Hospitals, clinics and schools want rooms disinfected between uses without staff standing by. We build service robots for cleaning contractors and need a self-driving UV-C disinfection robot for our range. It drives itself through empty rooms and lights surfaces all round with 254 nm UV-C. It returns to a dock to charge, and staff can also charge it by cord.

It works indoors on hard floors among beds and trolleys, so it must see low legs and frames. Its outside is wiped with disinfectant and lit by its own lamps. No cable may show. One person changes lamps or battery on site with hand keys. A stop button puts the lamps out at once, brings the robot to rest, then removes drive power. If anyone comes near, the lamps go out and stay out until restarted.

This is a middle-priced product: cost matters, but not ahead of safety and uptime. Processes and suppliers are open.

| Target | Value |
|---|---|
| Yearly volume | 300 |
| Circle needed to turn on the spot | at most 750 mm |
| Height | at most 1,650 mm |
| Mass | at most 60 kg |
| UV-C output | at least 60 W, all round |
| Heights at which light leaves | at least from 0.6 to 1.2 m |
| Battery system, shared with our other robots | 37 V nominal |
| Average draw, lamps lit | at most 290 W |
| Run on one charge, lamps lit | 2.5 h |
| Full recharge | at most 8 h |
| Travel speed | at least 0.7 m/s |
| Ramp | 5° |
| Humps and dips under a drive wheel | 8 mm |
| Stop from full speed, ramp included | at most 0.3 m |
| Static tilt without falling, any direction | at least 10° |
| Person detected, lamps lit | to 5 m, all round |
| Lamp or battery change | at most 15 min |

The designer's answer:

**Light first, because it sets the height**

I start from the lamps. A 30 W quartz tube gives roughly 12 W at 254 nm, so five would just reach 60 W with nothing left for ageing. Six give about 72 W, sit evenly at 60° and pair up on three twin ballasts. The next standard tube is about 1.2 m long. Standing on a deck at 485 mm it would end near 1,700 mm, over the height limit before any cap is added. The 894.6 mm tube brings the whole robot to 1,462 mm. Between its lower end cap and the rim of the top cap, light leaves from 0.51 to 1.33 m.

The tubes stand in six channels round a column 190 mm across. A folded column would need 24 corners and a seam, so I take one extrusion die in 6063. It also gives six screw ports for the end plates. Paint absorbs UV-C, so each channel gets a liner of bright-anodised aluminium. Lamp wires rise inside the column.

**Turning inside 750 mm**

Two driven wheels steer by their difference in speed. With their axle 70 mm from the rear of a 540 × 360 mm base, the front corners would sweep √(470² + 180²) = 503 mm, a circle of about 1 m. With the axle in the middle they sweep 324 mm, a circle of 649 mm. That needs casters at both ends, so there are four.

Six wheels on a rigid frame would hang a drive wheel over any dip. Each drive wheel therefore slides ±10 mm on two 12 mm rods. Two springs a side, squeezed 25 mm at about 2.2 N/mm, press with 55 N each. Four of them make 220 N, and the wheel units add about 50 N of their own weight. The drive wheels then carry 270 N of the robot's 550 N and the casters keep the rest.

The tyre runs 42.5 mm outboard of the rods, which tries to jam the slide. The bushes span 80 mm over their flanges. At a friction coefficient of 0.15, the loss is 2 × 0.15 × 42.5/80 = 16% of the wheel load, which I accept. The carriers are milled 6061, the rods ground hardened shafting. Rubber tube on the rods ends the travel both ways.

**Drive and stop**

On the 5° ramp, 56 kg needs 48 N, plus about 11 N of rolling loss. On a 70 mm radius that is 2.1 N m a wheel. A bought hub motor rated at 4 N m, 11 N m peak, does this without a reducer, and its 109 rpm gives 0.8 m/s.

Braking at rated torque gives 2 × 4/0.07 = 114 N, or 2.0 m/s². With rolling loss left out, the robot stops in 0.16 m on the level and about 0.27 m down the ramp, the latter in 0.67 s. So the stop circuit brakes first, opens the power contactor at 0.8 s, and shorts the motors through a relay at 1.1 s. Opened at 0.6 s, the contactor would let go of a robot still rolling down the ramp. The lamps go out at once. The tyres need a grip of 114/270 = 0.42, which a wet floor may not give. So the controller makes the robot take ramps more slowly; how slowly is to be tested wet.

**Seeing the room, and the people in it**

A laser scanner on the deck would look over trolley frames and have the tower behind it. I put it in a slot round the nose, 206 to 256 mm above the floor. The slot's back wall runs away at 45° on both sides and leaves the scanner its full 270°. Scanner and depth camera share a bracket dowelled to the chassis, so taking it out does not lose their alignment.

For people I use three 60 GHz radars near the column's top. Two with 140° fields leave 80° blind; three overlap from about 0.52 m off the tower's axis. Their fail-safe contacts lie in series in the lamp relay's coil circuit. A metal cap would blind them, so the cap is moulded ASA, the one mould in the product, painted on both faces to keep UV-C off the plastic.

**Power**

The pack holds 37 V × 20.8 Ah = 770 Wh. The lamp supply takes about 6 A, or 222 W, and the 12 V rail 48 W, which leaves 20 W for driving, the converter's loss and the relay coils. Running standard mains ballasts from an inverter costs some 40 W over the tubes' own 180 W, but every piece is a catalogue part.

The pack is 112 × 272 × 132 mm and 7 kg, so it lies low between the wheels. It slides on a runway over the pan to a hatch in the rear, and a strap draws it against a padded stop. The power board with its branch fuses stands over its way; main fuse, driver, converter and relays stand beside it, all on one zinc-plated tray.

**Sheet metal for 300 a year**

Moulds for shells this size would not pay back at 300 a year. The shells are 1.21 mm DC01, lasered, bent, welded, ground flush and powder coated white. The frame is 3 mm steel. Its chassis drops into a pan with four bends, 38 mm above the floor, to give the wheel slides their height. Two uprights carry a 4.76 mm upper plate, thick enough to tap for lamp supply, computer and rails. The tower stands on it on three posts.

A welded shell will not match a welded frame to a tenth. The chassis alone sets the shell's height, and slots at its upper front fixings take up 4 mm in height and 2 mm in length each way.

**Putting it together and getting back in**

The frame takes its wheel units and casters first. Tower, lamp supply and computer are built on the upper plate and set down as one. The lower shell slides on from the front; scanner and depth camera go in from below, the electrics tray from the rear. The hood comes down over the column, its wiring mating through one floating connector. Tubes, cap, pack and service panel follow.

The motor leads have slack loops in the pan for the suspension. To change lamps, you unscrew the boss, lift the cap and give each tube a quarter turn. The pack is behind four panel screws, two strap screws, the panel's three plugs and its own.

**Check against the brief**

- Turning circle: met, 649 mm of 750. The dock contacts stand 8.7 mm behind the rear wall but inside the corners' circle.
- Height: met, 1,462 mm of 1,650.
- Mass: the pieces add up to about 56 kg, under 60; to be weighed with the brakes that the stop needs.
- UV-C output: about 72 W by the tubes' rating, less 6% that the cap hides: 68 W. Absorption in the channels and ageing may take 8 W, which is to be tested; beyond that, stronger tubes are needed.
- Light heights: met, 0.51 to 1.33 m for 0.6 to 1.2 m.
- Battery voltage: met, 37 V.
- Average draw: 270 W by the sum above, plus 5 W for the power board and 9 W for rolling at full speed. That the losses fit in the last 6 W isn't shown; to be worked out and tested. Missed with the brakes, whose coils add to this: the computer must draw less by at least as much, and whether one that does can still steer the robot is to be tested.
- Run: 770/290 = 2.65 h with a new pack, if the draw holds; to be tested. Missed as the pack ages: 2.5 h takes 725 Wh, so below 94% of its capacity it falls short. I ask the buyer whether that is allowed; otherwise the pack needs better cells in the same case, as its 160, ten in series, hold only 20.8 × 10/160 = 1.3 Ah each, and its charging current must grow with them.
- Recharge: 20.8 Ah at 3 A is 6.9 h with the robot's electrics off. If they draw over 0.4 A in the dock, 8 h is missed, and the 12 V rail alone takes 48/37 = 1.3 A. So the power board cuts this rail while the pack charges, in the dock and on the cord; what is left and the slow end of the charge are to be tested.
- Speed: met on the level, 0.8 m/s against 0.7; lower on ramps.
- Ramp: met in torque, 2.1 N m against 4 N m rated; the grip it takes, 59/270 = 0.22, is to be tested wet.
- Humps and dips: met in travel, 10 mm each way. Grip in a dip is to be tested.
- Stop: 0.16 m on the level by calculation; to be tested. Missed on the ramp: the robot comes to rest after about 0.27 m, but creeps on once drive power is gone. With under 10 mm free on either side of the wheels, the hub motors must be ones with a built-in spring-applied brake that closes as the contactor opens and that staff can release; their fit is to be checked. Each brake must hold 2.5 N m, half as much again as the ramp's 48 × 0.07/2 = 1.7 N m.
- Tilt: about 17° at the worst caster position; atan(116/335) is 19°, less some 2° by which the robot first leans on its springs. The 335 mm height of the mass centre is an estimate; to be tested.
- People to 5 m: the radars are rated to 8 m, but their work on a moving base is to be tested. Inside 0.52 m there are gaps narrower than a body. After a trip the controller keeps the lamps off until they are started anew.
- Lamp and battery change: to be tested.
- Low legs and frames: scanner at about 230 mm, depth camera ahead at 134 mm, ultrasonic sensors behind at 140 mm; to be tested among beds.
- Disinfectant and UV-C: shells, column and cap are painted, but buttons, main switch, lamp holders, scanner, windows and rear sensors are bare plastic or rubber and need grades proven against both.
- Cables: all run inside but for some 5 mm of each lamp lead between column and holder. That is missed, as it shows at a slant past the tube's end; a UV-proof sleeve must cover it.
- Docking: the dock isn't in the model yet; it is to be designed and tested.
- Cost: not costed.

There are three more weak spots; I accept only the last. There is no holding brake, so a robot switched off or stopped by its button on a ramp creeps against its shorted motors. Because the springs take half the weight off the casters, a hard stop in reverse can briefly lift the front pair; the controller keeps reverse to a crawl, to be set by test. And the slides' friction makes wheel load differ between rising and falling.

The model that follows has neither the brakes, nor a computer that makes up for their draw, nor the lamp leads' sleeves. I hold its release for all three, for the tests that set the two speed limits, and for the buyer's answer on the pack.

design.py (build123d, millimetres) builds the pieces and their assembly, and ends with product, the parts list, where each made piece names the folder of its shop programs. Its other words: bodies: what moves as one, the first standing still; joins: how the copies of a body hold; joints: a tree, each at 0 in the pose drawn; stops: copies that meet at the end of a range; rolls: how it runs on the floor; springs: their two ends; cables: drawn only; order: each copy with the way it comes from, and how far; show: about six seconds of the product at work; along: threaded on before the wire is fixed; yearly: how many are made in a year; spec: the ratings, loads, sizes and flows of such a product; drives: what moves each axis. Part 1 of 4:

FILE: design.py
"""UV-C disinfection robot: a sheet-steel base on two sprung hub motors and four casters, under a tower of six tubes.

The nose points to -y, so the robot's left is +x.
"""
import math

from build123d import *


# Sheet gauges
T_SHELL, T_BRACKET, T_FRAME, T_PLATE, T_FOIL = 1.21, 1.52, 3.04, 4.76, 0.46
CLEAR = {2: 2.4, 3: 3.4, 4: 4.5, 5: 5.5, 6: 6.6, 8: 9}  # clearance holes, ISO 273
SETTING = {4: 5.2, 5: 6.2, 6: 7.2}  # holes with 0.6 of play all round, where bent or welded pieces meet
CLINCH = {4: (5.4, 7.9, 2), 5: (6.4, 8.7, 2), 6: (8.7, 11, 4)}  # clinch nuts: shank, body, height
STANDOFF_D = 4.2

# Shells
LENGTH, WIDTH, HEIGHT = 540, 360, 1462
HALF_L, HALF_W = LENGTH / 2, WIDTH / 2
IN_L, IN_W = HALF_L - T_SHELL, HALF_W - T_SHELL
SKIRT_Z, SLOT_FLOOR_Z, SLOT_ROOF_Z, SEAM_Z, DECK_Z = 105, 206, 256, 355, 485
SEAM_GAP, CHAMFER, CORNER_RELIEF, NOSE_R, NOSE_LEG = 1, 20, 1.5, 20, 3
SLOT_BACK_Y, SLOT_APEX_Y, SLOT_LAP = -22, -168, 4
SLOT_APEX_X = IN_W - (SLOT_BACK_Y - SLOT_APEX_Y)  # the walls run back at 45 degrees: a field of 270 degrees
WINDOW, WINDOW_LAP, WINDOW_T, NOSE_WINDOW_Z = (80, 32), 5, 2, 134
NOTCH = (18, 9)
SCREEN, SCREEN_Y = (196, 110), -171
HOOD_SCREW_PITCH = 170
HATCH, HATCH_FOOT, HATCH_LAP = (220, 230), (140, 30), 16  # open at the deck, where it narrows between the lugs
HATCH_SCREWS = [(x, z) for x in (-118, 118) for z in (125, 325)]
FAN, FAN_T, FAN_PITCH, FAN_Z, GUARD_WIRE = 80, 25, 71.5, 271, 1.6
LUG_W, LUG_FOOT, LUG_LEG, LUG_Y, LUG_LOW_X, LUG_SIDE_ZS = 30, 28, 22, 250, 90, (165, 325)
LUG_SIDE_X = IN_W - (IN_L - LUG_Y)
TAB_X, TAB_STEP, TAB_DROP, TAB_SCREW_H, TAB_FOOT_Y = 140, 13, 14, 20, 18
SHELL_PLAY_Y, SHELL_PLAY_Z = 2, 4  # what the slots take up each way between the welded shell and the welded frame
TAB_Y = TAB_STEP + T_BRACKET - IN_L
DOCK_WINDOW_Z, CONTACT_Z, CONTACT_OPENING, BLOCK_SCREW_X = 168, 127, (88, 28), 53
SWITCH_AT, SWITCH_HOLE, JACK_AT, SONAR_X, SONAR_Z, SONAR_D = (-142, 285), (22, 30), (142, 285), 142, 140, 20
STOP_AT, START_AT, HOOD_EARTH_AT = (124, 222), (55, 215), (145, 60)
ANTENNA_X, ANTENNA_Y, ANTENNA_WINDOW_Z, SMA_D = 100, 258, 420, 6.35
SPEAKER_Z, SPEAKER_PITCH, BOSS_H = 392, 54, 10
HOOD_PLUG_AT, HOOD_PLUG, HOOD_PLUG_NOSE, HOOD_PLUG_EAR = (128, 165), (16, 44), (12, 40, 10), 3
HOOD_PLUG_HOLES, PILLAR_L, SHROUD_H, MATING_GAP = [(0, -29), (0, 29)], 70, 20, 1
SCREEN_RIM, GASKET_T, GASKET_SQUEEZED = 6, 1.5, 1
GASKET_OUTSIDE, GASKET_INSIDE = (SCREEN[0] + 2 * SCREEN_RIM, SCREEN[1] + 2 * SCREEN_RIM, 3), (SCREEN[0] + 1, SCREEN[1] + 1, 2.5)
SCREEN_BOSSES = [(x, y) for x in (-112, 112) for y in (-45, 45)]
SCREEN_BOARD_HOLES = [(x, y) for x in (-45, 45) for y in (-30, 30)]

# Frame
FRAME_HALF_L, FRAME_HALF_W, PAN_HALF_L, PAN_FLOOR_Z = 260, 173, 95, 41
PAN_Z = PAN_FLOOR_Z - T_FRAME
FRAME_REAR_Y = 267.5  # close to the rear wall, so that the fan draws its air from the front
UPRIGHT_X, UPRIGHT_FLANGE, TRAY_Y = 83, 26, 130
UPRIGHT_TAB, UPRIGHT_TAB_Y = 20, 35
UPRIGHT_WINDOW, UPRIGHT_WINDOW_AT, LEAD_SLOT_W, LEAD_SLOT_Z = (140, 90), (15, 273), 22, 51
UPRIGHT_SCREW_X, UPRIGHT_SCREW_YS = 66, (-78, 110)
EAR_AT, EAR_W, EAR_L, BEAM_H = (158, 114), 25, 30, 40
TRAY_HALF_W, TRAY_Z0, TRAY_Z1, TRAY_SCREW_X, TRAY_SCREW_ZS = 146, 115, 335, 98, (125, 236)
TRAY_SIDE, TRAY_GATE_W, MOTOR_WAY, TRIM_L, TRIM_T = 106, 124, (160, 22), 116, 2
TRAY_FACE = TRAY_Y + T_BRACKET
UPPER_Z, PLATE_GAP = 358, 1
PLATE_Z = UPPER_Z - T_PLATE
RAIL_X, RAIL_SCREW_X, RAIL_SCREW_PITCH = 178, 155, 170
REAR_WAY, FRONT_WAY, WAY_D = (-125, 200), (115, -150), 28

WHEEL_D, WHEEL_W, WHEEL_X = 140, 50, 140
AXLE_Z = WHEEL_D / 2
AXLE_D, AXLE_FLATS, RIM_D, COVER_SCREW_R = 15, 13, 116, 54.5
TRAVEL, ROD_D, ROD_Y, ROD_SEAT, ROD_THREAD = 10, 12, 55, 6, 15
BLOCK_W, BLOCK_L, BLOCK_H, BLOCK_SCREW_Y = 29, 140, 13, 38
CARRIER_W, CARRIER_H, BRIDGE_H, BRIDGE_L, CLAMP_L, CLAMP_H, CLAMP_GAP, CLAMP_SCREW_Y = 26, 74, 21, 82, 48, 13, 2, 15
BUSH_D, BUSH_L, BUSH_FLANGE_D, BUSH_FLANGE = 18, 20, 24, 3
SPRING_D, SPRING_WIRE, SPRING_COILS, SPRING_FITTED, SPRING_FREE = 24, 2, 7, 50, 75  # 55 N each: half the weight is on the drive wheels, half on the casters
STOP_D, STOP_BORE = 18, 11.5
RELIEF_L, BLOCK_WEB, KEY_WAY_D, SEAT_FIT = CLAMP_L + 8, 4, 9, ROD_D + 0.04
AXLE_SEAT = (AXLE_D + 0.1, (AXLE_FLATS - CLAMP_GAP) / 2)  # width and depth
ROD_X = UPRIGHT_X + BLOCK_W / 2
CARRIER_Z = AXLE_Z + CLAMP_GAP / 2
SPRING_Z = CARRIER_Z + CARRIER_H + BUSH_FLANGE
TOP_BLOCK_Z = SPRING_Z + SPRING_FITTED
ROD_Z = PAN_FLOOR_Z + BLOCK_H - ROD_SEAT
ROD_L = TOP_BLOCK_Z + ROD_SEAT - ROD_Z
DROOP_L = CARRIER_Z - BUSH_FLANGE - TRAVEL - PAN_FLOOR_Z - BLOCK_H
BUMP_L = SPRING_FITTED - TRAVEL
CASTER_X, CASTER_Y, CASTER_D, CASTER_W, TRAIL, FORK_R, FORK_TOP_Z = 145, 205, 75, 28, 29, 29, 91
CASTER_PITCH, CASTER_PLATE_T = (38, 58), 2.5
CASTER_HOLES = [(i * CASTER_PITCH[0] / 2, j * CASTER_PITCH[1] / 2) for i in (-1, 1) for j in (-1, 1)]
CASTER_Z = SKIRT_Z - T_FRAME

# Units inside the base
BATTERY, BATTERY_R, BATTERY_PLAY, HEADROOM = (112, 272, 132), 4, 1.5, 3  # 160 cells of size 18650, lying along y
PAD, PAD_CORNER, PAD_SQUEEZED, PAD_Z = (100, 32, 10), 4, 7, 195
RUNWAY_YS, RUNWAY_WALL, BACKSTOP_Y, BACKSTOP = (-120, 232), 18, -83, (33, 68)
STRAP_W, STRAP_SCREW_X, SLING_W, SLING_T, SLING_Z, FINGER_ROOM = 36, 75, 25, 1.2, 140, 20
BATTERY_Y, BATTERY_Z = BACKSTOP_Y + PAD_SQUEEZED + BATTERY[1] / 2, SKIRT_Z + T_BRACKET
BATTERY_TOP, STRAP_Y = BATTERY_Z + BATTERY[2], BATTERY_Y + BATTERY[1] / 2 + PAD_SQUEEZED
GATE_Z = BATTERY_TOP + HEADROOM + TRIM_T
LIDAR_Y, LIDAR_D, LIDAR_HEAD_D = -206, 60, 45
LIDAR_Z, LIDAR_PITCH, LIDAR_FLANGE_Y, DEPTH_PITCH = 163, 36, -36, 45
BRACKET_W, BRACKET_FOOT, BRACKET_FOOT_Y, SENSOR_WAY_W, SENSOR_WAY_Y = 68, (124, 84), 20, 86, -152
LIDAR_FEET = [(x, BRACKET_FOOT_Y + y) for x in (-53, 53) for y in (-32, 32)]
LIDAR_DOWELS, DOWEL_D, DOWEL_L, DOWEL_SEAT, DOWEL_HOLE = [(-53, BRACKET_FOOT_Y), (53, BRACKET_FOOT_Y)], 4, 8, 3.97, 4.2
BOARD, BOARD_T, BOARD_R, BOARD_Z, BOARD_STANDOFF = (212, 88), 1.6, 3, 291, 8
BOARD_HOLES = [(-100, -38), (-100, 38), (100, -38), (100, 38), (66, 34), (48, -33), (-2, 2), (-62, -22), (-62, 30)]
PLUGS = {"battery": (66, -32), "switch": (96, -17), "contactor": (76, 4), "motors": (45, 34), "inverter": (84, 37), "converter": (8, -10), "dock": (30, -37), "jack": (16, -37),
         "hood": (-83, 38), "computer": (-52, 15), "serial": (-36, 16), "lidar": (-22, 16), "radars": (0, 16), "coil": (26, 16), "remote": (2, -26),
         "beacon": (-4, -39), "sonars": (-24, -39), "fan": (-44, -39), "brake": (-68, -39), "bus": (-85, -39)}  # on the power board
XT60_PITCH, SWITCH_PITCH, CONTACTOR_PITCH, DOCK_PITCH, MOTOR_PLUG_PEG = 7.2, 10, 15, 5, (1.74, -4.24)  # from the makers of these plugs
DOCK_BOARD, DOCK_BOARD_Y, DOCK_BOARD_PITCH, DOCK_SPACER, DOCK_PLUG = (72, 40), 244 + T_SHELL, 60, 12, (-22, -14)
BAFFLE_LANE, BAFFLE_WALL, BAFFLE_BAR = 9, (1.6, 29, 14), (68, 8, 2)
CONTACT_BLOCK, CONTACT_SCREW_X, PAD_R, PAD_PROUD, SPACER_THREAD = (120, 16, 38), 39, 3, 5, 9
LEAF_W, LEAF_Y, LEAF_BOW, LEAF_CREST, GROOVE = 9, 6.5, 5, 20, (9.4, 3)
SLEEVE_D, SLEEVE_L, SLEEVE_SEAT = 6, 20, 5.9
PAD_H = T_SHELL + PAD_PROUD
DOCK_SPACER_Y = HALF_L - CONTACT_BLOCK[1] / 2 - 2
DOCK_BOARD_HOLES = [(side * DOCK_BOARD_PITCH / 2, DOCK_SPACER_Y - DOCK_BOARD_Y) for side in (-1, 1)]
# The tray's units stand on its two sides: side (1 is left), y, z
DRIVER, DRIVER_AT, DRIVER_HOLES = (150, 97, 31), (1, 187, 254), [(x, y) for x in (-70, 70) for y in (-30, 30)]
CONVERTER, CONVERTER_AT, CONVERTER_HOLES = (64, 94, 26), (-1, 185, 148), [(0, -42), (0, 42)]
BRAKE, BRAKE_AT, BRAKE_HOLES = (36, 64, 30), (1, 185, 157), [(0, -27), (0, 27)]
CONTACTOR, CONTACTOR_AT, CONTACTOR_HOLES = (44, 66, 44), (-1, 195, 205), [(0, -28), (0, 28)]
FUSE, FUSE_AT, FUSE_HOLES = (22, 76, 22), (-1, 195, 250), [(0, -33), (0, 33)]
INVERTER, INVERTER_Y, INVERTER_HOLES = (176, 95, 55), -165, [(x, y) for x in (-82, 82) for y in (-30, 30)]
BALLAST, BALLAST_YS, BALLAST_HOLES = (210, 40, 30), (138, 182, 226), [(-99, 0), (99, 0)]
ITX, ITX_Y, ITX_STANDOFF, SINK, SINK_Y = 170, -179, 8, (70, 70, 26), 5
ITX_HOLES = [(-78.7, 74.8), (78.8, 52), (-78.7, -80.1), (78.8, -80.1)]  # mini-ITX pattern
IMU_Y, IMU_HOLES, USB_Y, USB_HOLES = -9, [(-22, 0), (22, 0)], -256, [(-14, 0), (14, 0)]
EARTH_POINTS, TOWER_EARTH_AT, TOP_EARTH_AT = [(x, -215) for x in (108, 121, 134, 147)], (52, -12), (62, 0)
EAR_T = 2  # mounting ears of the bought units

# Tower
TOWER_Y, TOWER_D, RIB_ANGLE, CHANNEL_R, CHANNEL_BACK, LAMPS = 20, 190, 27, 62, 18, 6
COLUMN_WALL, PORT_R, PORT_D, PORT_THREAD = 2.1, 85.5, 5, 20
LAMP_R, LAMP_D, LAMP_CAP_D, LAMP_CAP_L = 84, 19, 23, 14
LAMP_L, PIN_D, PIN_L, PIN_PITCH = 894.6, 2.4, 7.1, 12.7  # 30 W tube with G13 caps
SOCKET_D, SOCKET_H, WIRE_HOLE_D, WIRE_HOLE_Z = 26, 12, 12, 13
SOCKET_BACK, SOCKET_PEG, WASHER_T = 15, 2.5, 0.7
PEG_R, PEG_HOLE, RIVET_Z, RIVET_HOLE, REFLECTOR_PLAY = 76, 3.2, 34, 3.1, 0.5
COLUMN_L, FOOT_D = 920, 196  # the sockets leave a tube 1.4 of end play
POST_D, POST_L, POST_R, POST_THREAD, FOOT_WAY_D, TOP_D = 25, 123, 50, 20, 60, 194
LEDGE_D, LEDGE_LAP, DECK_GASKET_D, DECK_GASKET_T = 216, 4, 214, 4
CAP_D, CAP_H, CAP_R, BOSS_D, BOSS_L = 225, 92, 30, 60, 43
CAP_WALL = 2.5
CAP_DRAFT = 1
RADAR_D, RADAR_L, RADAR_PITCH, RADAR_DROP, RADAR_RIBS = 24, 26, 38, 50, (0, 120, 240)
SPIGOT_D, SPIGOT_PITCH, SPIGOT_L, SEAT_D, SEAT_PILOT_D, SEAT_BORE, SEAT_SCREW_R = 50, 1.5, 16, 80, 40, 30, 32
BOSS_THREAD, BOSS_BORE, BOSS_DEPTH, GLASS_D, GLASS_T, APERTURE, CAMERA_PITCH = 17, 48.5, 38, 44, 2, 36, 28
SEAT_PILOT, RELIEF_DEPTH, BOSS_RELIEF, CAMERA_THREAD, CAP_HOLE, GLASS_SEAT = 2.5, 1.2, 3, 6, SPIGOT_D + 0.5, GLASS_D + 0.4
FOOT_Z = UPPER_Z + POST_L
COLUMN_Z = FOOT_Z + T_PLATE
TOP_Z = COLUMN_Z + COLUMN_L
CAP_Z = HEIGHT - BOSS_L
SEAT_Z = TOP_Z + T_FRAME
SEAT_FLANGE = CAP_Z - CAP_WALL - SEAT_Z
LAMP_Z = COLUMN_Z + (COLUMN_L - LAMP_L) / 2
CHANNELS = [30 + 360 / LAMPS * k for k in range(LAMPS)]
MOUTH = (TOWER_D / 2 * math.cos(math.radians(180 / LAMPS - RIB_ANGLE / 2)), TOWER_D / 2 * math.sin(math.radians(180 / LAMPS - RIB_ANGLE / 2)))
RIB_R = TOWER_D / 2 * math.cos(math.radians(RIB_ANGLE / 2))

LOW = (Align.CENTER, Align.CENTER, Align.MIN)
HIGH = (Align.CENTER, Align.CENTER, Align.MAX)
UP, DOWN, FRONT, REAR, LEFT, RIGHT = (0, 0, 1), (0, 0, -1), (0, -1, 0), (0, 1, 0), (1, 0, 0), (-1, 0, 0)
ROOT_HALF = math.sqrt(0.5)


def facing(point, way):
    """A plane through point with its z along way."""
    return Plane(origin=point, x_dir=(0, 1, 0) if way[0] else (1, 0, 0), z_dir=way)


def polar(r, angle):
    return r * math.cos(math.radians(angle)), r * math.sin(math.radians(angle))


def both(x, y):
    """The four places that are mirror images of (x, y)."""
    return [(i * x, j * y) for i in (-1, 1) for j in (-1, 1)]


def bent(plane, path, t, r=None):
    """Section of a bent sheet. path follows one face through the corners; the metal lies on its left; r is the inside radius."""
    r = r or t
    points = [Vector(p) for p in path]
    ways = [(b - a).normalized() for a, b in zip(points, points[1:])]
    normals = [Vector(-w.Y, w.X) for w in ways]
    other = [p + (a + b) * (t / (1 + a.dot(b))) for p, a, b in zip(points, normals[:1] + normals, normals + normals[-1:])]
    with BuildSketch(plane) as section:
        Polygon(*points, *other[::-1], align=None)
        for near, far, a, b in zip(points[1:], other[1:], ways, ways[1:]):
            outside, inside = (near, far) if a.cross(b).Z > 0 else (far, near)
            fillet(section.vertices().sort_by_distance(inside)[0], r)
            fillet(section.vertices().sort_by_distance(outside)[0], r + t)
    return section.sketch


def turned(*profile):
    """Half section (radius, z) of a round piece."""
    with BuildSketch(Plane.XZ) as section:
        Polygon(*profile, align=None)
    return section.sketch


# ---------------------------------------------------------------- frame

def make_chassis():
    """Front deck, wheel pan and rear deck in one bent plate; z = 0 is the top of the decks."""
    inner, floor = PAN_HALF_L - T_FRAME, PAN_FLOOR_Z - SKIRT_Z
    with BuildPart() as chassis:
        extrude(bent(Plane.YZ, [(FRAME_REAR_Y, 0), (inner, 0), (inner, floor), (-inner, floor), (-inner, 0), (-FRAME_HALF_L, 0)], T_FRAME), FRAME_HALF_W, both=True)
        fillet(chassis.edges().filter_by(Axis.Z).group_by(Axis.Y)[0], 15)
        fillet(chassis.edges().filter_by(Axis.Z).group_by(Axis.Y)[-1], 4)
        with BuildSketch(Plane.XY.offset(floor)):
            with Locations((-WHEEL_X - WHEEL_W / 2, 0), (WHEEL_X + WHEEL_W / 2, 0)):
                RectangleRounded(2 * WHEEL_W + 6, WHEEL_D - 1, 5)  # wheel openings
            with Locations(*both(ROD_X, ROD_Y)):
                Circle(CLEAR[6] / 2)
            with Locations(*both(UPRIGHT_X - T_FRAME / 2, UPRIGHT_TAB_Y)):
                Rectangle(T_FRAME + 0.2, UPRIGHT_TAB + 0.2)  # slots for the uprights' tabs
        extrude(amount=-T_FRAME, mode=Mode.SUBTRACT)
        with BuildSketch():
            with Locations(*INNER_BOLTS):
                Circle(CLINCH[6][0] / 2)
            with Locations(*OUTER_BOLTS):
                Circle(CLEAR[6] / 2)
            with Locations(*both(LUG_LOW_X, LUG_Y)):
                SlotCenterToCenter(2 * SHELL_PLAY_Y, SETTING[5], rotation=90)
            with Locations(*both(*EAR_AT)):
                Circle(CLINCH[5][0] / 2)
            with Locations((0, SENSOR_WAY_Y)):
                RectangleRounded(SENSOR_WAY_W, FRAME_HALF_L, 6, align=(Align.CENTER, Align.MAX))  # lidar and depth camera rise through this notch
            with Locations((0, LIDAR_Y)):
                with Locations(*LIDAR_FEET):
                    Circle(CLINCH[4][0] / 2)
                with Locations(LIDAR_DOWELS[0]):
                    Circle(DOWEL_HOLE / 2)
                with Locations(LIDAR_DOWELS[1]):
                    SlotOverall(DOWEL_HOLE + 2, DOWEL_HOLE)
            with Locations((-92, -170), (92, -170)), GridLocations(16, 0, 3, 1):
                SlotOverall(60, 6, rotation=90)  # air inlets
        extrude(amount=-T_FRAME, mode=Mode.SUBTRACT)
    return chassis.part


def make_left_upright():
    """Web between pan and upper plate; x = 0 is its outer face, z = 0 the pan's floor."""
    edge, bend = PAN_HALF_L - T_FRAME, 2 * T_FRAME
    deck, top = SKIRT_Z - PAN_FLOOR_Z, PLATE_Z - PAN_FLOOR_Z
    web = Plane.YZ.offset(-T_FRAME)
    with BuildPart() as upright:
        with BuildSketch(web):
            Polygon((-edge + 4, 0), (edge - 4, 0), (edge - 0.2, 4), (edge - 0.2, deck), (TRAY_Y - bend, deck), (TRAY_Y - bend, top - bend),
                    (-edge + 0.2, top - bend), (-edge + 0.2, 4), align=None)
            with Locations((-UPRIGHT_TAB_Y, 0), (UPRIGHT_TAB_Y, 0)):
                Rectangle(UPRIGHT_TAB, 5)
            with Locations((0, LEAD_SLOT_Z - PAN_FLOOR_Z)):  # the motor lead goes down this slot with its carrier, and moves in it
                RectangleRounded(LEAD_SLOT_W, UPRIGHT_WINDOW_AT[1] - LEAD_SLOT_Z, 10, align=(Align.CENTER, Align.MIN), mode=Mode.SUBTRACT)
            with Locations((UPRIGHT_WINDOW_AT[0], UPRIGHT_WINDOW_AT[1] - PAN_FLOOR_Z)):
                RectangleRounded(*UPRIGHT_WINDOW, 15, mode=Mode.SUBTRACT)
            with Locations(*[(y, TOP_BLOCK_Z + BLOCK_H / 2 - PAN_FLOOR_Z) for y in (-BLOCK_SCREW_Y, BLOCK_SCREW_Y)]):
                Circle(CLINCH[6][0] / 2, mode=Mode.SUBTRACT)
        extrude(amount=T_FRAME)
        extrude(bent(Plane.XZ.offset(edge - 0.2), [(0, top - 12), (0, top), (-UPRIGHT_FLANGE, top)], T_FRAME), -(edge - 0.2 + TRAY_Y - bend - 4))
        extrude(bent(Plane.XY.offset(TRAY_Z0 + 2 - PAN_FLOOR_Z), [(UPRIGHT_FLANGE - 1, TRAY_Y), (-T_FRAME, TRAY_Y), (-T_FRAME, TRAY_Y - 10)], T_FRAME), TRAY_Z1 - TRAY_Z0 - 4)
        with Locations(*[(UPRIGHT_SCREW_X - UPRIGHT_X, y, top) for y in UPRIGHT_SCREW_YS]):
            Hole(CLINCH[5][0] / 2, T_FRAME)
        with Locations(*[facing((TRAY_SCREW_X - UPRIGHT_X, TRAY_Y, z - PAN_FLOOR_Z), REAR) for z in TRAY_SCREW_ZS]):
            Hole(CLINCH[4][0] / 2, T_FRAME)
    return upright.part


def make_right_upright():
    with BuildPart() as upright:
        add(make_left_upright())
        mirror(about=Plane.YZ, mode=Mode.REPLACE)
    return upright.part


def make_wheel_plate():
    """Black plate that closes the pan outside a wheel; its upper part is a beam from caster to caster. x = 0 is its inner face, z = 0 the top of the decks."""
    long_ear, bend = CASTER_PITCH[1] + 18, 2 * T_FRAME
    with BuildPart() as plate:
        with BuildSketch(Plane.YZ) as outline:
            with Locations((0, PAN_Z - SKIRT_Z)):
                Rectangle(2 * PAN_HALF_L, 90, align=(Align.CENTER, Align.MIN))
            fillet(outline.vertices().group_by(Axis.Y)[0], bend)
            with Locations((0, bend)):
                Rectangle(2 * CASTER_Y + long_ear, BEAM_H - bend, align=(Align.CENTER, Align.MIN))
            fillet(outline.vertices().group_by(Axis.Y)[-1], 15)
        extrude(amount=T_FRAME)
        for y, length in ((EAR_AT[1], EAR_L), (-EAR_AT[1], EAR_L), (CASTER_Y, long_ear), (-CASTER_Y, long_ear)):
            extrude(bent(Plane.XZ.offset(y), [(-EAR_W, 0), (T_FRAME, 0), (T_FRAME, 12)], T_FRAME), length / 2, both=True)  # ears
        with Locations((EAR_AT[0] - FRAME_HALF_W, 0, T_FRAME)), GridLocations(0, 2 * EAR_AT[1], 1, 2):
            Hole(SETTING[5] / 2, T_FRAME)
        with Locations((CASTER_X + CASTER_PITCH[0] / 2 - FRAME_HALF_W, 0, T_FRAME)), GridLocations(0, 2 * CASTER_Y, 1, 2), GridLocations(0, CASTER_PITCH[1], 1, 2):
            Hole(CLINCH[6][0] / 2, T_FRAME)
    return plate.part


def make_battery_tray():
    """Level runway that bridges the pan and leads the pack to the hatch; z = 0 is the top of the decks."""
    half = BATTERY[0] / 2 + BATTERY_PLAY + T_BRACKET
    with BuildPart() as tray:
        extrude(bent(Plane.XZ.offset(-RUNWAY_YS[1]), [(-half, RUNWAY_WALL), (-half, 0), (half, 0), (half, RUNWAY_WALL)], T_BRACKET), RUNWAY_YS[1] - RUNWAY_YS[0])
    return tray.part


def make_battery_stop():
    """Angle between the uprights that stops the pack and lies over its front end; the origin is its inner corner."""
    with BuildPart() as stop:
        extrude(bent(Plane.YZ, [(0, -BACKSTOP[1]), (0, 0), (BACKSTOP[0], 0)], T_FRAME), UPRIGHT_X - T_FRAME, both=True)
    return stop.part


def make_battery_strap():
    """Draws the pack against its stop, with a pad squeezed 30% at each end; y = 0 bears on the tray."""
    inner, depth, tip = BATTERY[0] / 2 + BATTERY_PLAY, STRAP_Y - TRAY_FACE, STRAP_SCREW_X + 9
    with BuildPart() as strap:
        extrude(bent(Plane.XY, [(-tip, 0), (-inner, 0), (-inner, depth), (inner, depth), (inner, 0), (tip, 0)], T_FRAME), STRAP_W / 2, both=True)
        with Locations(facing((0, 0, 0), REAR)), GridLocations(2 * STRAP_SCREW_X, 0, 2, 1):
            Hole(SETTING[5] / 2, 5)
    return strap.part


def make_battery_pad():
    with BuildPart() as pad:
        with BuildSketch():
            RectangleRounded(PAD[0], PAD[1], PAD_CORNER)
        extrude(amount=PAD[2])
    return pad.part


def make_lidar_bracket():
    """A C whose foot is dowelled and screwed under the front deck; its web carries the depth camera and its top the lidar. The origin is under the lidar."""
    foot, back = CASTER_Z - T_FRAME - LIDAR_Z, BRACKET_FOOT_Y - BRACKET_FOOT[1] / 2
    with BuildPart() as bracket:
        extrude(bent(Plane.YZ, [(LIDAR_D / 2, 0), (LIDAR_FLANGE_Y, 0), (LIDAR_FLANGE_Y, foot), (back, foot)], T_FRAME), BRACKET_W / 2, both=True)
        with BuildSketch(Plane.XY.offset(foot)):
            with Locations((0, BRACKET_FOOT_Y)):
                RectangleRounded(*BRACKET_FOOT, 6)
            with Locations(*LIDAR_FEET):
                Circle(SETTING[4] / 2, mode=Mode.SUBTRACT)
            with Locations(*LIDAR_DOWELS):
                Circle(DOWEL_SEAT / 2, mode=Mode.SUBTRACT)
        extrude(amount=T_FRAME)
        with BuildSketch(Plane.XY.offset(foot)):
            with Locations((0, 12)), GridLocations(LIDAR_PITCH / 2, 0, 3, 1):
                SlotOverall(68, 8, rotation=90)  # air inlets, and the way for a key to the lidar's screws
        extrude(amount=T_FRAME, mode=Mode.SUBTRACT)
        with GridLocations(LIDAR_PITCH, LIDAR_PITCH, 2, 2):
            Hole(CLEAR[3] / 2, 5)
        with Locations(facing((0, LIDAR_FLANGE_Y, NOSE_WINDOW_Z - LIDAR_Z), FRONT)):
            Hole(14 / 2, 5)
            with GridLocations(DEPTH_PITCH, 0, 2, 1):
                Hole(CLEAR[3] / 2, 5)
    return bracket.part


def make_tray():
    """Carries the power electrics round a gate for the pack: the board over it, the units on both sides. y = 0 is its back, z = 0 its lower edge."""
    with BuildPart() as tray:
        extrude(bent(Plane.XY, [(-TRAY_HALF_W, TRAY_SIDE), (-TRAY_HALF_W, 0), (TRAY_HALF_W, 0), (TRAY_HALF_W, TRAY_SIDE)], T_BRACKET), TRAY_Z1 - TRAY_Z0)
        fillet(tray.edges().filter_by(Axis.X).group_by(Axis.Y)[-1], 4)
        with BuildSketch(Plane.XZ.shift_origin((0, 0, -TRAY_Z0))):
            with Locations((0, TRAY_Z0)):
                RectangleRounded(TRAY_GATE_W, 2 * (GATE_Z - TRAY_Z0), 3)
                RectangleRounded(MOTOR_WAY[0], 2 * MOTOR_WAY[1], 6)  # open below, so the tray comes out over the motor leads
            with Locations(*[(x, z) for x in (-TRAY_SCREW_X, TRAY_SCREW_X) for z in TRAY_SCREW_ZS]):
                Circle(SETTING[4] / 2)
            with Locations((-STRAP_SCREW_X, PAD_Z), (STRAP_SCREW_X, PAD_Z)):
                Circle(CLINCH[5][0] / 2)
            with Locations(*BOARD_POSTS):
                Circle(STANDOFF_D / 2)
        extrude(amount=-T_BRACKET, mode=Mode.SUBTRACT)
        with Locations(*[Pos(0, -TRAY_Y, -TRAY_Z0) * place for place in UNIT_SCREWS]):
            Hole(CLINCH[4][0] / 2, 2 * T_BRACKET)
    return tray.part


def make_upper_plate():
    """Carries tower, lamp supply and computer; its edge backs the shells at their seam."""
    with BuildPart() as plate:
        with BuildSketch():
            RectangleRounded(2 * (IN_W - PLATE_GAP), 2 * (IN_L - PLATE_GAP), 4)
            for d, places in ((CLEAR[8], POSTS), (SETTING[5], UPRIGHT_SCREWS), (CLEAR[6], ANTENNAS), (5, TAB_FEET),
                              (4, RAIL_SCREWS + LAMP_SUPPLY_SCREWS + EARTH_POINTS + PILLARS), (3, IMU_SCREWS + USB_SCREWS + ITX_POSTS), (WAY_D, PLATE_WAYS)):
                with Locations(*places):
                    Circle(d / 2, mode=Mode.SUBTRACT)
            for size, places in (((54, 230), [(-116, 0), (116, 0)]), ((136, 135), [(0, -172)]), ((174, 124), [(0, 190)])):  # air ways
                with Locations(*places):
                    RectangleRounded(*size, 15, mode=Mode.SUBTRACT)
            with Locations((0, TAB_Y + 4)), GridLocations(2 * TAB_X, 0, 2, 1):
                RectangleRounded(LUG_W + 8, 30, 3, align=(Align.CENTER, Align.MAX), mode=Mode.SUBTRACT)  # the brow's tabs rise through these, 4 clear
        extrude(amount=T_PLATE)
    return plate.part


def make_hood_rail():
    """Its sloping flange lies under the hood's chamfer; the origin is on the upper plate at the tower's axis."""
    seat = Vector(HALF_W - CHAMFER / 2 - T_SHELL * ROOT_HALF, DECK_Z - CHAMFER / 2 - T_SHELL * ROOT_HALF - UPPER_Z)
    knee, tip = (RAIL_X, seat.Y - (RAIL_X - seat.X)), seat + Vector(-1, 1) * (11 * ROOT_HALF)
    with BuildPart() as rail:
        extrude(bent(Plane.XZ, [(RAIL_SCREW_X - 10, 0), (RAIL_X, 0), knee, tip], T_BRACKET), HOOD_SCREW_PITCH + 20, both=True)
        with Locations(facing((seat.X, 0, seat.Y), (ROOT_HALF, 0, ROOT_HALF))), GridLocations(HOOD_SCREW_PITCH, 0, 3, 1):
            Hole(CLINCH[6][0] / 2, 3)
        with Locations((RAIL_SCREW_X, 0)), GridLocations(0, RAIL_SCREW_PITCH, 1, 3):
            Hole(SETTING[4] / 2, 3)
        with BuildSketch(Plane.YZ.offset(RAIL_X)):
            with Locations((0, 54)), GridLocations(HOOD_SCREW_PITCH, 0, 2, 1):
                RectangleRounded(135, 70, 12)
        extrude(amount=-T_BRACKET, mode=Mode.SUBTRACT)
    return rail.part


# ---------------------------------------------------------------- shells

def make_side():
    """Side of the lower shell, with the lidar slot; z = 0 is its lower edge."""
    with BuildPart() as side:
        with BuildSketch(Plane.YZ):
            Rectangle(LENGTH, SEAM_Z - SKIRT_Z, align=(Align.CENTER, Align.MIN))
            with Locations((-HALF_L, SLOT_FLOOR_Z - SKIRT_Z)):
                Rectangle(HALF_L + SLOT_BACK_Y, SLOT_ROOF_Z - SLOT_FLOOR_Z, align=Align.MIN, mode=Mode.SUBTRACT)
            with Locations((-HALF_L, 0)):
                Rectangle(NOSE_R + NOSE_LEG, SLOT_ROOF_Z - SKIRT_Z, align=Align.MIN, mode=Mode.SUBTRACT)
        extrude(amount=T_SHELL)
    return side.part


def make_nose():
    """The origin is the middle of the front face's lower edge."""
    back = NOSE_R + NOSE_LEG
    with BuildPart() as nose:
        extrude(bent(Plane.XY, [(-HALF_W, back), (-HALF_W, 0), (HALF_W, 0), (HALF_W, back)], T_SHELL, NOSE_R - T_SHELL), SLOT_FLOOR_Z - SKIRT_Z)
        with BuildSketch(Plane.XZ):
            with Locations((0, NOSE_WINDOW_Z - SKIRT_Z)):
                RectangleRounded(*WINDOW, 1)
        extrude(amount=-T_SHELL, mode=Mode.SUBTRACT)
    return nose.part


def behind_slot():
    """Plan of what lies behind the slot wall, where floor and roof end."""
    tip = SLOT_APEX_X - SLOT_LAP / 2
    with BuildSketch() as plan:
        Polygon((-tip, SLOT_APEX_Y + SLOT_LAP), (tip, SLOT_APEX_Y + SLOT_LAP), (tip + 200, SLOT_APEX_Y + SLOT_LAP + 200), (-tip - 200, SLOT_APEX_Y + SLOT_LAP + 200), align=None)
        with Locations((0, SLOT_BACK_Y + 2)):
            Rectangle(2 * WIDTH, 100, align=(Align.CENTER, Align.MIN))
    return plan.sketch


def make_brow():
    """Front wall over the slot, bent back into the slot's roof; z = 0 is the roof."""
    with BuildPart() as brow:
        extrude(bent(Plane.YZ, [(-HALF_L, SEAM_Z - SLOT_ROOF_Z), (-HALF_L, 0), (0, 0)], T_SHELL), IN_W, both=True)
        extrude(behind_slot(), 5, both=True, mode=Mode.SUBTRACT)
    return brow.part


def make_slot_floor():
    with BuildPart() as floor:
        with BuildSketch():
            RectangleRounded(2 * IN_W, 2 * IN_L, NOSE_R - T_SHELL)
            Rectangle(WIDTH, LENGTH, align=(Align.CENTER, Align.MIN), mode=Mode.SUBTRACT)
            add(behind_slot(), mode=Mode.SUBTRACT)
            with Locations((0, LIDAR_Y)):
                Circle(LIDAR_D / 2 + 1.5, mode=Mode.SUBTRACT)
        extrude(amount=T_SHELL)
    return floor.part


def make_slot_wall():
    with BuildPart() as wall:
        extrude(bent(Plane.XY, [(-IN_W, SLOT_BACK_Y), (-SLOT_APEX_X, SLOT_APEX_Y), (SLOT_APEX_X, SLOT_APEX_Y), (IN_W, SLOT_BACK_Y)], T_SHELL), SLOT_ROOF_Z - SLOT_FLOOR_Z)
    return wall.part


def make_rear_wall():
    """Screwed between the sides; y = 0 is the outer face, z = 0 the lower edge."""
    with BuildPart() as wall:
        with BuildSketch(Plane.XZ.shift_origin((0, 0, -SKIRT_Z))):
            with Locations((0, SKIRT_Z)):
                Rectangle(2 * IN_W - 0.8, SEAM_Z - SKIRT_Z, align=(Align.CENTER, Align.MIN))
            with Locations(*REAR_SCREWS):
                Circle(SETTING[5] / 2, mode=Mode.SUBTRACT)
            with Locations((0, SKIRT_Z + HATCH_FOOT[1])):
                RectangleRounded(HATCH[0], HATCH[1] - HATCH_FOOT[1], 8, align=(Align.CENTER, Align.MIN), mode=Mode.SUBTRACT)
                Rectangle(*HATCH_FOOT, align=(Align.CENTER, Align.MAX), mode=Mode.SUBTRACT)
            with Locations(*HATCH_SCREWS):
                Circle(CLINCH[4][0] / 2, mode=Mode.SUBTRACT)
            with Locations(SWITCH_AT):
                Rectangle(SWITCH_HOLE[0] + 0.2, SWITCH_HOLE[1] + 0.2, mode=Mode.SUBTRACT)
            with Locations(JACK_AT):
                Circle(8.3 / 2, mode=Mode.SUBTRACT)
            with Locations((-SONAR_X, SONAR_Z), (SONAR_X, SONAR_Z)):
                Circle(SONAR_D / 2, mode=Mode.SUBTRACT)
        extrude(amount=T_SHELL)
    return wall.part


def make_service_panel():
    """Door to pack and fuses; it carries the fan and what docks. y = 0 is its lower edge."""
    with BuildPart() as panel:
        with BuildSketch(Plane.XY.shift_origin((0, -SKIRT_Z, 0))):
            with Locations((0, SKIRT_Z)):
                RectangleRounded(HATCH[0] + 2 * HATCH_LAP, HATCH[1] + HATCH_LAP, 6, align=(Align.CENTER, Align.MIN))
            with Locations(*HATCH_SCREWS, *[(x, FAN_Z + y) for x, y in both(FAN_PITCH / 2, FAN_PITCH / 2)]):
                Circle(CLEAR[4] / 2, mode=Mode.SUBTRACT)
            for y in range(-32, 33, 8):
                with Locations((0, FAN_Z + y)):
                    SlotOverall(2 * round(math.sqrt((FAN / 2 - 2) ** 2 - y ** 2)), 5, mode=Mode.SUBTRACT)
            with Locations((0, DOCK_WINDOW_Z)):
                RectangleRounded(*WINDOW, 1, mode=Mode.SUBTRACT)
            with Locations((0, CONTACT_Z)):
                RectangleRounded(CONTACT_OPENING[0] + 0.6, CONTACT_OPENING[1] + 0.6, PAD_R + 0.3, mode=Mode.SUBTRACT)
                with GridLocations(2 * BLOCK_SCREW_X, 0, 2, 1):
                    Circle(CLEAR[4] / 2, mode=Mode.SUBTRACT)
        extrude(amount=T_SHELL)
    return panel.part


def make_lug():
    """Angle that is spot welded inside the lower shell; the origin is its outer corner."""
    with BuildPart() as lug:
        extrude(bent(Plane.YZ, [(-LUG_FOOT, 0), (0, 0), (0, LUG_LEG)], T_BRACKET), LUG_W / 2, both=True)
        with Locations((0, LUG_Y - IN_L)):
            Hole(CLINCH[5][0] / 2, 3)
    return lug.part


def make_brow_tab():
    """Spot welded inside the brow; it steps inward under the upper plate and rises through a notch to an upright slot. y = 0 lies on the brow, z = 0 is the plate's top."""
    top, step = TAB_SCREW_H + SHELL_PLAY_Z + 10, -T_PLATE - TAB_DROP
    with BuildPart() as tab:
        extrude(bent(Plane.YZ, [(TAB_STEP, top), (TAB_STEP, step), (0, step), (0, step - LUG_LEG)], T_BRACKET), LUG_W / 2, both=True)
        fillet(tab.edges().filter_by(Axis.Y).group_by(Axis.Z)[-1], 5)
        with BuildSketch(Plane.XZ.offset(-TAB_STEP)):
            with Locations((0, TAB_SCREW_H)):
                SlotCenterToCenter(2 * SHELL_PLAY_Z, SETTING[5], rotation=90)
        extrude(amount=-T_BRACKET, mode=Mode.SUBTRACT)
    return tab.part


def make_tab_bracket():
    """Slides along the upper plate up to a brow tab once the shell stands on the deck; the origin is its outer corner."""
    with BuildPart() as bracket:
        extrude(bent(Plane.YZ, [(0, TAB_SCREW_H + 10), (0, 0), (TAB_FOOT_Y + SHELL_PLAY_Y + 10, 0)], T_BRACKET), LUG_W / 2, both=True)
        with Locations(facing((0, 0, TAB_SCREW_H), FRONT)):
            Hole(CLINCH[5][0] / 2, 3)
        with BuildSketch():
            with Locations((0, TAB_FOOT_Y)):
                SlotCenterToCenter(2 * SHELL_PLAY_Y, SETTING[5], rotation=90)
        extrude(amount=T_BRACKET, mode=Mode.SUBTRACT)
    return bracket.part


def make_hood():
    """Deck, chamfers and skirts from one blank; the long skirts lap the short ones. z = 0 is the top of the deck."""
    # The four corner seams are welded and ground flush; they are drawn as they leave the brake
    drop = DECK_Z - SEAM_Z - SEAM_GAP
    setback = 2 * T_SHELL * math.tan(math.radians(22.5))  # from a corner to the start of its radius
    slope = CHAMFER / ROOT_HALF
    with BuildPart() as hood:
        Box(WIDTH - 2 * (CHAMFER + CORNER_RELIEF), LENGTH - 2 * (CHAMFER + CORNER_RELIEF), T_SHELL, align=HIGH)
        for angle, out, along, skirt in ((0, HALF_W, HALF_L, HALF_L), (180, HALF_W, HALF_L, HALF_L), (90, HALF_L, HALF_W, IN_W - 0.2), (270, HALF_L, HALF_W, IN_W - 0.2)):
            way = Vector(*polar(1, angle))
            across = Plane(origin=(0, 0, 0), x_dir=way, z_dir=way.cross(Vector(UP)))
            edge = out - CHAMFER
            on_slope = lambda s: (edge + s * ROOT_HALF, -s * ROOT_HALF)
            narrow, wide = along - CHAMFER - CORNER_RELIEF, along - 2.3  # half lengths of the two bends
            extrude(bent(across, [on_slope(3), (edge, 0), (edge - 3, 0)], T_SHELL), narrow, both=True)
            with BuildSketch(Plane(origin=way * edge, x_dir=way + Vector(DOWN), z_dir=way + Vector(UP))):
                mitre = [(setback, narrow), (setback + 0.5, narrow), (3, narrow + 2.3), (slope - 2, wide)]
                Polygon(*[(s, -half) for s, half in mitre], *mitre[::-1], align=None)
            extrude(amount=-T_SHELL)
            extrude(bent(across, [(out, -CHAMFER - 3), (out, -CHAMFER), on_slope(slope - 2)], T_SHELL), wide, both=True)
            with BuildSketch(Plane(origin=way * out, x_dir=Vector(UP).cross(way), z_dir=way)):
                end = [(skirt, -drop), (skirt, -CHAMFER - 3), (wide, -CHAMFER - 2)]
                Polygon(*end, *[(-half, z) for half, z in end[::-1]], align=None)
            extrude(amount=-T_SHELL)
        with BuildSketch():
            with Locations((0, TOWER_Y)):
                Circle(FOOT_D / 2 + 1)
            with Locations((0, SCREEN_Y)):
                RectangleRounded(SCREEN[0] + 0.6, SCREEN[1] + 0.6, 2.3)
            with Locations(STOP_AT):
                Circle(22.3 / 2)  # IEC 60947-5-1 panel hole
            with Locations(START_AT):
                Circle(19.2 / 2)
        extrude(amount=-T_SHELL, mode=Mode.SUBTRACT)
        for side in (-1, 1):
            with Locations(facing((side * (HALF_W - CHAMFER / 2), TOWER_Y, -CHAMFER / 2), (side * ROOT_HALF, 0, ROOT_HALF))), GridLocations(HOOD_SCREW_PITCH, 0, 3, 1):
                Hole(SETTING[6] / 2, 3)
        with BuildSketch(Plane.XZ.offset(HALF_L)):
            with Locations((0, -drop)):
                RectangleRounded(NOTCH[0], 2 * NOTCH[1], 1.5)
        extrude(amount=-T_SHELL, mode=Mode.SUBTRACT)
        with BuildSketch(Plane.XZ.offset(-HALF_L)):  # antenna windows and speaker grille
            with Locations((0, ANTENNA_WINDOW_Z - DECK_Z)), GridLocations(2 * ANTENNA_X, 0, 2, 1):
                RectangleRounded(*WINDOW, 1)
            with Locations((0, SPEAKER_Z - DECK_Z)), GridLocations(0, 6, 1, 5):
                SlotOverall(26, 3)
        extrude(amount=T_SHELL, mode=Mode.SUBTRACT)
    return hood.part


def make_window():
    with BuildPart() as window:
        with BuildSketch():
            RectangleRounded(WINDOW[0] + 2 * WINDOW_LAP, WINDOW[1] + 2 * WINDOW_LAP, 3)
        extrude(amount=WINDOW_T)
    return window.part


def make_screen_clamp():
    with BuildPart() as clamp:
        with BuildSketch():
            RectangleRounded(242, 108, 6)
            with Locations(*SCREEN_BOSSES):
                Circle(SETTING[4] / 2, mode=Mode.SUBTRACT)
            with Locations(*SCREEN_BOARD_HOLES):
                Circle(STANDOFF_D / 2, mode=Mode.SUBTRACT)
            with GridLocations(156, 0, 2, 1):
                RectangleRounded(36, 70, 8, mode=Mode.SUBTRACT)
        extrude(amount=T_BRACKET)
    return clamp.part


def make_screen_gasket():
    with BuildPart() as gasket:
        with BuildSketch():
            RectangleRounded(*GASKET_OUTSIDE)
            RectangleRounded(*GASKET_INSIDE, mode=Mode.SUBTRACT)
        extrude(amount=GASKET_T)
    return gasket.part


def make_contact_block():
    """Insulates the dock contacts; z = 0 bears on the service panel. The pad stands out through the panel, past every screw head and the main switch."""
    length, depth, height = CONTACT_BLOCK
    with BuildPart() as block:
        Box(length, height, depth, align=HIGH)
        with BuildSketch():
            RectangleRounded(*CONTACT_OPENING, PAD_R)
        extrude(amount=PAD_H)
        with Locations((0, 0, PAD_H)), GridLocations(0, 2 * LEAF_Y, 1, 2):
            Box(length, *GROOVE, align=HIGH, mode=Mode.SUBTRACT)
        with Locations(*LEAF_SCREWS):
            Hole(SLEEVE_SEAT / 2)
        with GridLocations(2 * BLOCK_SCREW_X, 0, 2, 1):
            Hole(4 / 2)
        with Locations(facing((0, height / 2, DOCK_SPACER_Y - HALF_L), REAR)), GridLocations(DOCK_BOARD_PITCH, 0, 2, 1):
            Hole(3 / 2, SPACER_THREAD)
    return block.part


def make_charging_contact():
    """A bowed leaf, screwed at one end, whose tip slides in its groove. The dock presses it 2.5 deep with 8 N, and then rests on the pad, 0.9 above the screw's head."""
    crest = [(CONTACT_SCREW_X + side * LEAF_CREST / 2, LEAF_BOW) for side in (-1, 1)]
    with BuildPart() as contact:
        extrude(bent(Plane.XZ, [(-4.5, 0), (7, 0), *crest, (2 * CONTACT_SCREW_X, 0)], T_FOIL, 1.5), LEAF_W / 2, both=True)
        Hole(CLEAR[3] / 2, 2)
    return contact.part


def make_power_board():
    with BuildPart() as board:
        with BuildSketch():
            RectangleRounded(*BOARD, BOARD_R)
            with Locations(*BOARD_HOLES):
                Circle(3.2 / 2, mode=Mode.SUBTRACT)
            with Locations(PLUGS["motors"]), Locations(MOTOR_PLUG_PEG):
                Circle(1.8 / 2, mode=Mode.SUBTRACT)  # keys the Mega-Fit header
        extrude(amount=BOARD_T)
    return board.part


def make_dock_board():
    with BuildPart() as board:
        with BuildSketch():
            RectangleRounded(*DOCK_BOARD, BOARD_R)
            with Locations(*DOCK_BOARD_HOLES):
                Circle(3.2 / 2, mode=Mode.SUBTRACT)
        extrude(amount=BOARD_T)
    return board.part


def make_dock_baffle():
    """Two walls that part the dock board's receivers into left, middle and right; the origin is between the board's screws."""
    with BuildPart() as baffle:
        with BuildSketch():
            RectangleRounded(*BAFFLE_BAR[:2], 3)
            with GridLocations(DOCK_BOARD_PITCH, 0, 2, 1):
                Circle(CLEAR[3] / 2, mode=Mode.SUBTRACT)
        extrude(amount=BAFFLE_BAR[2])
        with Locations((0, BAFFLE_BAR[1] / 2)), GridLocations(BAFFLE_LANE + BAFFLE_WALL[0], 0, 2, 1):
            Box(*BAFFLE_WALL, align=(Align.CENTER, Align.MAX, Align.MIN))
    return baffle.part


# ---------------------------------------------------------------- suspension

def make_end_block():
    """Holds the ends of two guide rods; the relief clears the axle clamp, and a key reaches the clamp's screws through the web."""
    with BuildPart() as block:
        Box(BLOCK_L, BLOCK_W, BLOCK_H, align=LOW)
        with Locations((0, 0, BLOCK_H)):
            Box(RELIEF_L, BLOCK_W, BLOCK_H - BLOCK_WEB, align=HIGH, mode=Mode.SUBTRACT)
        for x in (-ROD_Y, ROD_Y):
            with Locations((x, 0, BLOCK_H)):
                CounterBoreHole(CLEAR[6] / 2, SEAT_FIT / 2, ROD_SEAT)
                Cone(SEAT_FIT / 2, SEAT_FIT / 2 + 0.5, 0.5, align=HIGH, mode=Mode.SUBTRACT)
        with Locations(facing((0, 0, BLOCK_H / 2), FRONT)), GridLocations(2 * BLOCK_SCREW_Y, 0, 2, 1):
            Hole(SETTING[6] / 2)
        with GridLocations(2 * CLAMP_SCREW_Y, 0, 2, 1):
            Hole(KEY_WAY_D / 2)
    return block.part

def make_carrier():
    with BuildPart() as carrier:
        Box(BLOCK_L, CARRIER_W, CARRIER_H, align=LOW)
        with Locations((0, 0, BRIDGE_H)):
            Box(BRIDGE_L, CARRIER_W, CARRIER_H, align=LOW, mode=Mode.SUBTRACT)
        Box(AXLE_SEAT[0], CARRIER_W, AXLE_SEAT[1], align=LOW, mode=Mode.SUBTRACT)  # seat for the axle's flat
        with GridLocations(2 * ROD_Y, 0, 2, 1):
            Hole(BUSH_D / 2)  # H7 for the bushes
            Cone(BUSH_D / 2 + 0.5, BUSH_D / 2, 0.5, align=LOW, mode=Mode.SUBTRACT)
            with Locations((0, 0, CARRIER_H)):
                Cone(BUSH_D / 2, BUSH_D / 2 + 0.5, 0.5, align=HIGH, mode=Mode.SUBTRACT)
        with GridLocations(2 * CLAMP_SCREW_Y, 0, 2, 1):
            Hole(CLEAR[6] / 2)
    return carrier.part


def make_axle_clamp():
    with BuildPart() as clamp:
        Box(CLAMP_L, CARRIER_W, CLAMP_H, align=HIGH)
        Box(AXLE_SEAT[0], CARRIER_W, AXLE_SEAT[1], align=HIGH, mode=Mode.SUBTRACT)
        with GridLocations(2 * CLAMP_SCREW_Y, 0, 2, 1):
            Hole(6 / 2)
    return clamp.part


def make_guide_rod():
    with BuildPart() as rod:
        Cylinder(ROD_D / 2, ROD_L, align=LOW)
        chamfer(rod.edges().filter_by(GeomType.CIRCLE), 0.5)
        with Locations((0, 0, 0), (0, 0, ROD_L)):
            Hole(6 / 2, ROD_THREAD)
            Hole(5 / 2, ROD_THREAD + 4)
    return rod.part


def make_spring():
    with BuildPart() as spring:
        Cylinder(SPRING_D / 2, SPRING_FITTED, align=LOW)
        Hole(SPRING_D / 2 - SPRING_WIRE)
    return spring.part


def make_rubber_stop(length):
    """A length of rubber tube that grips a guide rod."""
    with BuildPart() as stop:
        Cylinder(STOP_D / 2, length, align=LOW)
        Hole(STOP_BORE / 2)
    return stop.part


def make_bump_stop():
    return make_rubber_stop(BUMP_L)


def make_droop_stop():
    return make_rubber_stop(DROOP_L)


# ---------------------------------------------------------------- tower

def make_post():
    with BuildPart() as post:
        Cylinder(POST_D / 2, POST_L, align=LOW)
        chamfer(post.edges().filter_by(GeomType.CIRCLE), 0.5)
        with Locations((0, 0, 0), (0, 0, POST_L)):
            Hole(8 / 2, POST_THREAD)
            Hole(6.8 / 2, POST_THREAD + 5)
    return post.part


def end_plate(d, centre_d, screw_r, screw):
    """Outline of a tower end plate, with the holes for the column's ports and the lamp sockets."""
    with BuildSketch() as plan:
        Circle(d / 2)
        Circle(centre_d / 2, mode=Mode.SUBTRACT)
        for hole, r, count, start in ((CLEAR[6], PORT_R, LAMPS, 0), (CLEAR[3], LAMP_R, LAMPS, CHANNELS[0]), (PEG_HOLE, PEG_R, LAMPS, CHANNELS[0]), (CLEAR[screw], screw_r, 3, CHANNELS[0])):
            with PolarLocations(r, count, start):
                Circle(hole / 2, mode=Mode.SUBTRACT)
    return plan.sketch


def make_foot_plate():
    with BuildPart() as plate:
        extrude(end_plate(FOOT_D, FOOT_WAY_D, POST_R, 8), T_PLATE)
        with Locations(TOWER_EARTH_AT):
            Hole(4 / 2)
    return plate.part


def make_top_plate():
    with BuildPart() as plate:
        extrude(end_plate(TOP_D, SEAT_PILOT_D + 0.3, SEAT_SCREW_R, 4), T_FRAME)
        with Locations(TOP_EARTH_AT):
            Hole(4 / 2)
    return plate.part


def make_seal_ledge():
    """Welded under the foot plate's rim; it reaches under the hood and carries the deck gasket."""
    return make_ring(FOOT_D - 2 * LEDGE_LAP, LEDGE_D, T_FRAME)


def make_deck_gasket():
    """Closed-cell foam that shuts the gap round the tower; the hood squeezes it by 30%."""
    return make_ring(FOOT_D, DECK_GASKET_D, DECK_GASKET_T)


def column_section():
    """Six flat ribs and six lamp channels, with an open screw port behind each rib."""
    channel = [(MOUTH[0], -MOUTH[1]), (CHANNEL_R, -CHANNEL_BACK / 2), (CHANNEL_R, CHANNEL_BACK / 2), MOUTH]
    with BuildSketch() as section:
        Polygon(*[Vector(p).rotate(Axis.Z, a) for a in CHANNELS for p in channel], align=None)
        offset(amount=-COLUMN_WALL, kind=Kind.INTERSECTION, mode=Mode.SUBTRACT)
        fillet(section.vertices(), 1)
        with PolarLocations(PORT_R, LAMPS):
            Circle(5.5)
            Rectangle(5.5, 11, align=(Align.MIN, Align.CENTER))
            Circle(PORT_D / 2, mode=Mode.SUBTRACT)
            Rectangle(6, PORT_D / 2, align=(Align.MAX, Align.CENTER), mode=Mode.SUBTRACT)
    return section.sketch


def make_column():
    with BuildPart() as column:
        extrude(column_section(), COLUMN_L)
        with Locations((0, 0, 0), (0, 0, COLUMN_L)), PolarLocations(PORT_R, LAMPS):
            Hole(6 / 2, PORT_THREAD)
        for d, from_end in ((WIRE_HOLE_D, WIRE_HOLE_Z), (RIVET_HOLE, RIVET_Z)):
            with Locations(*[Rot(0, 0, a) * Pos(CHANNEL_R, 0, z) * Rot(0, 90, 0) for a in CHANNELS for z in (from_end, COLUMN_L - from_end)]):
                Hole(d / 2, 5)
        with Locations(*RADAR_SEATS):
            Hole(RADAR_D / 2, 14)
            with GridLocations(RADAR_PITCH, 0, 2, 1):
                Hole(3 / 2, RIB_R - PORT_R)
    return column.part


def make_reflector():
    """Lines one channel; the origin is on the channel's back, at the column's foot."""
    wing = Vector(MOUTH[0] - CHANNEL_R, MOUTH[1] - CHANNEL_BACK / 2)
    tip = wing.normalized() * (wing.length - 1)
    with BuildPart() as reflector:
        extrude(bent(Plane.XY.offset(REFLECTOR_PLAY), [(tip.X, CHANNEL_BACK / 2 + tip.Y), (0, CHANNEL_BACK / 2), (0, -CHANNEL_BACK / 2), (tip.X, -CHANNEL_BACK / 2 - tip.Y)], T_FOIL, 1),
                COLUMN_L - 2 * REFLECTOR_PLAY)
        for d, from_end in ((WIRE_HOLE_D, WIRE_HOLE_Z), (RIVET_HOLE, RIVET_Z)):
            with Locations(facing((0, 0, from_end), LEFT), facing((0, 0, COLUMN_L - from_end), LEFT)):
                Hole(d / 2, 2)
    return reflector.part


def make_cap_form():
    """The cap's outside, as a solid; z = 0 is its top."""
    with BuildPart() as form:
        with Locations((0, 0, -CAP_H)):
            Cone(CAP_D / 2, CAP_D / 2 - CAP_H * math.tan(math.radians(CAP_DRAFT)), CAP_H, align=LOW)
        fillet(form.edges().group_by(Axis.Z)[-1], CAP_R)
    return form.part


def make_cap():
    """Moulded, so that the radars see through it; white paint on both faces keeps the UV-C off the plastic."""
    with BuildPart() as cap:
        add(make_cap_form())
        offset(amount=-CAP_WALL, openings=cap.faces().sort_by(Axis.Z)[0])
        Hole(CAP_HOLE / 2)
    return cap.part


SEAT_TOP = SEAT_FLANGE + CAP_WALL + SPIGOT_L
SEAT_RELIEF = (SEAT_FLANGE + 2, SEAT_FLANGE + 5)


def make_camera_seat():
    """Carries the cap on its flange, the boss on its M50 x 1.5 thread and the camera on its end; z = 0 bears on the top plate."""
    bore, pilot, spigot = SEAT_BORE / 2, SEAT_PILOT_D / 2, SPIGOT_D / 2
    with BuildPart() as seat:
        revolve(turned((bore, -SEAT_PILOT), (pilot - 0.5, -SEAT_PILOT), (pilot, 0.5 - SEAT_PILOT), (pilot, 0), (SEAT_D / 2, 0), (SEAT_D / 2, SEAT_FLANGE), (spigot, SEAT_FLANGE),
                       (spigot, SEAT_RELIEF[0]), (spigot - RELIEF_DEPTH, SEAT_RELIEF[0]), (spigot - RELIEF_DEPTH, SEAT_RELIEF[1]), (spigot, SEAT_RELIEF[1]),
                       (spigot, SEAT_TOP - 1), (spigot - 1, SEAT_TOP), (bore, SEAT_TOP)), Axis.Z)
        with PolarLocations(SEAT_SCREW_R, 3, CHANNELS[0]):
            Hole(4 / 2)
        with Locations((0, 0, SEAT_TOP)), GridLocations(CAMERA_PITCH, CAMERA_PITCH, 2, 2):
            Hole(2 / 2, CAMERA_THREAD)
            Hole(1.6 / 2, CAMERA_THREAD + 2)
    return seat.part


def make_boss():
    """Camera hood; it screws onto the seat and clamps the cap."""
    outer, thread, glass = BOSS_D / 2, SPIGOT_D / 2, GLASS_SEAT / 2
    with BuildPart() as boss:
        revolve(turned((thread + 0.5, 0), (outer, 0), (outer, BOSS_L - 0.5), (outer - 0.5, BOSS_L), (glass, BOSS_L), (glass, BOSS_L - GLASS_T), (APERTURE / 2, BOSS_L - GLASS_T),
                       (APERTURE / 2, BOSS_DEPTH), (BOSS_BORE / 2, BOSS_DEPTH), (BOSS_BORE / 2, BOSS_THREAD + BOSS_RELIEF), (thread + 0.5, BOSS_THREAD + BOSS_RELIEF), (thread + 0.5, BOSS_THREAD),
                       (thread, BOSS_THREAD), (thread, 0.5)), Axis.Z)
    return boss.part


# ---------------------------------------------------------------- bought: hub motor (z points outboard from the middle of the tyre)

AXLE_END = ROD_X - CARRIER_W / 2 - WHEEL_X
BEARING_ZS = (-21, 12)  # 6002-2RS, 15 x 32 x 9


def make_hub_axle():
    with BuildPart() as axle:
        revolve(turned((3.5, AXLE_END), (AXLE_D / 2 - 0.5, AXLE_END), (AXLE_D / 2, AXLE_END + 0.5), (AXLE_D / 2, -12), (9.5, -12), (9.5, 12), (AXLE_D / 2, 12), (AXLE_D / 2, 21),
                       (0, 21), (0, -8), (3.5, -8)), Axis.Z)
        with Locations((0, 0, AXLE_END)), GridLocations(0, AXLE_FLATS + 4, 1, 2):
            Box(AXLE_D, 4, CARRIER_W + 0.5, align=LOW, mode=Mode.SUBTRACT)
    return axle.part
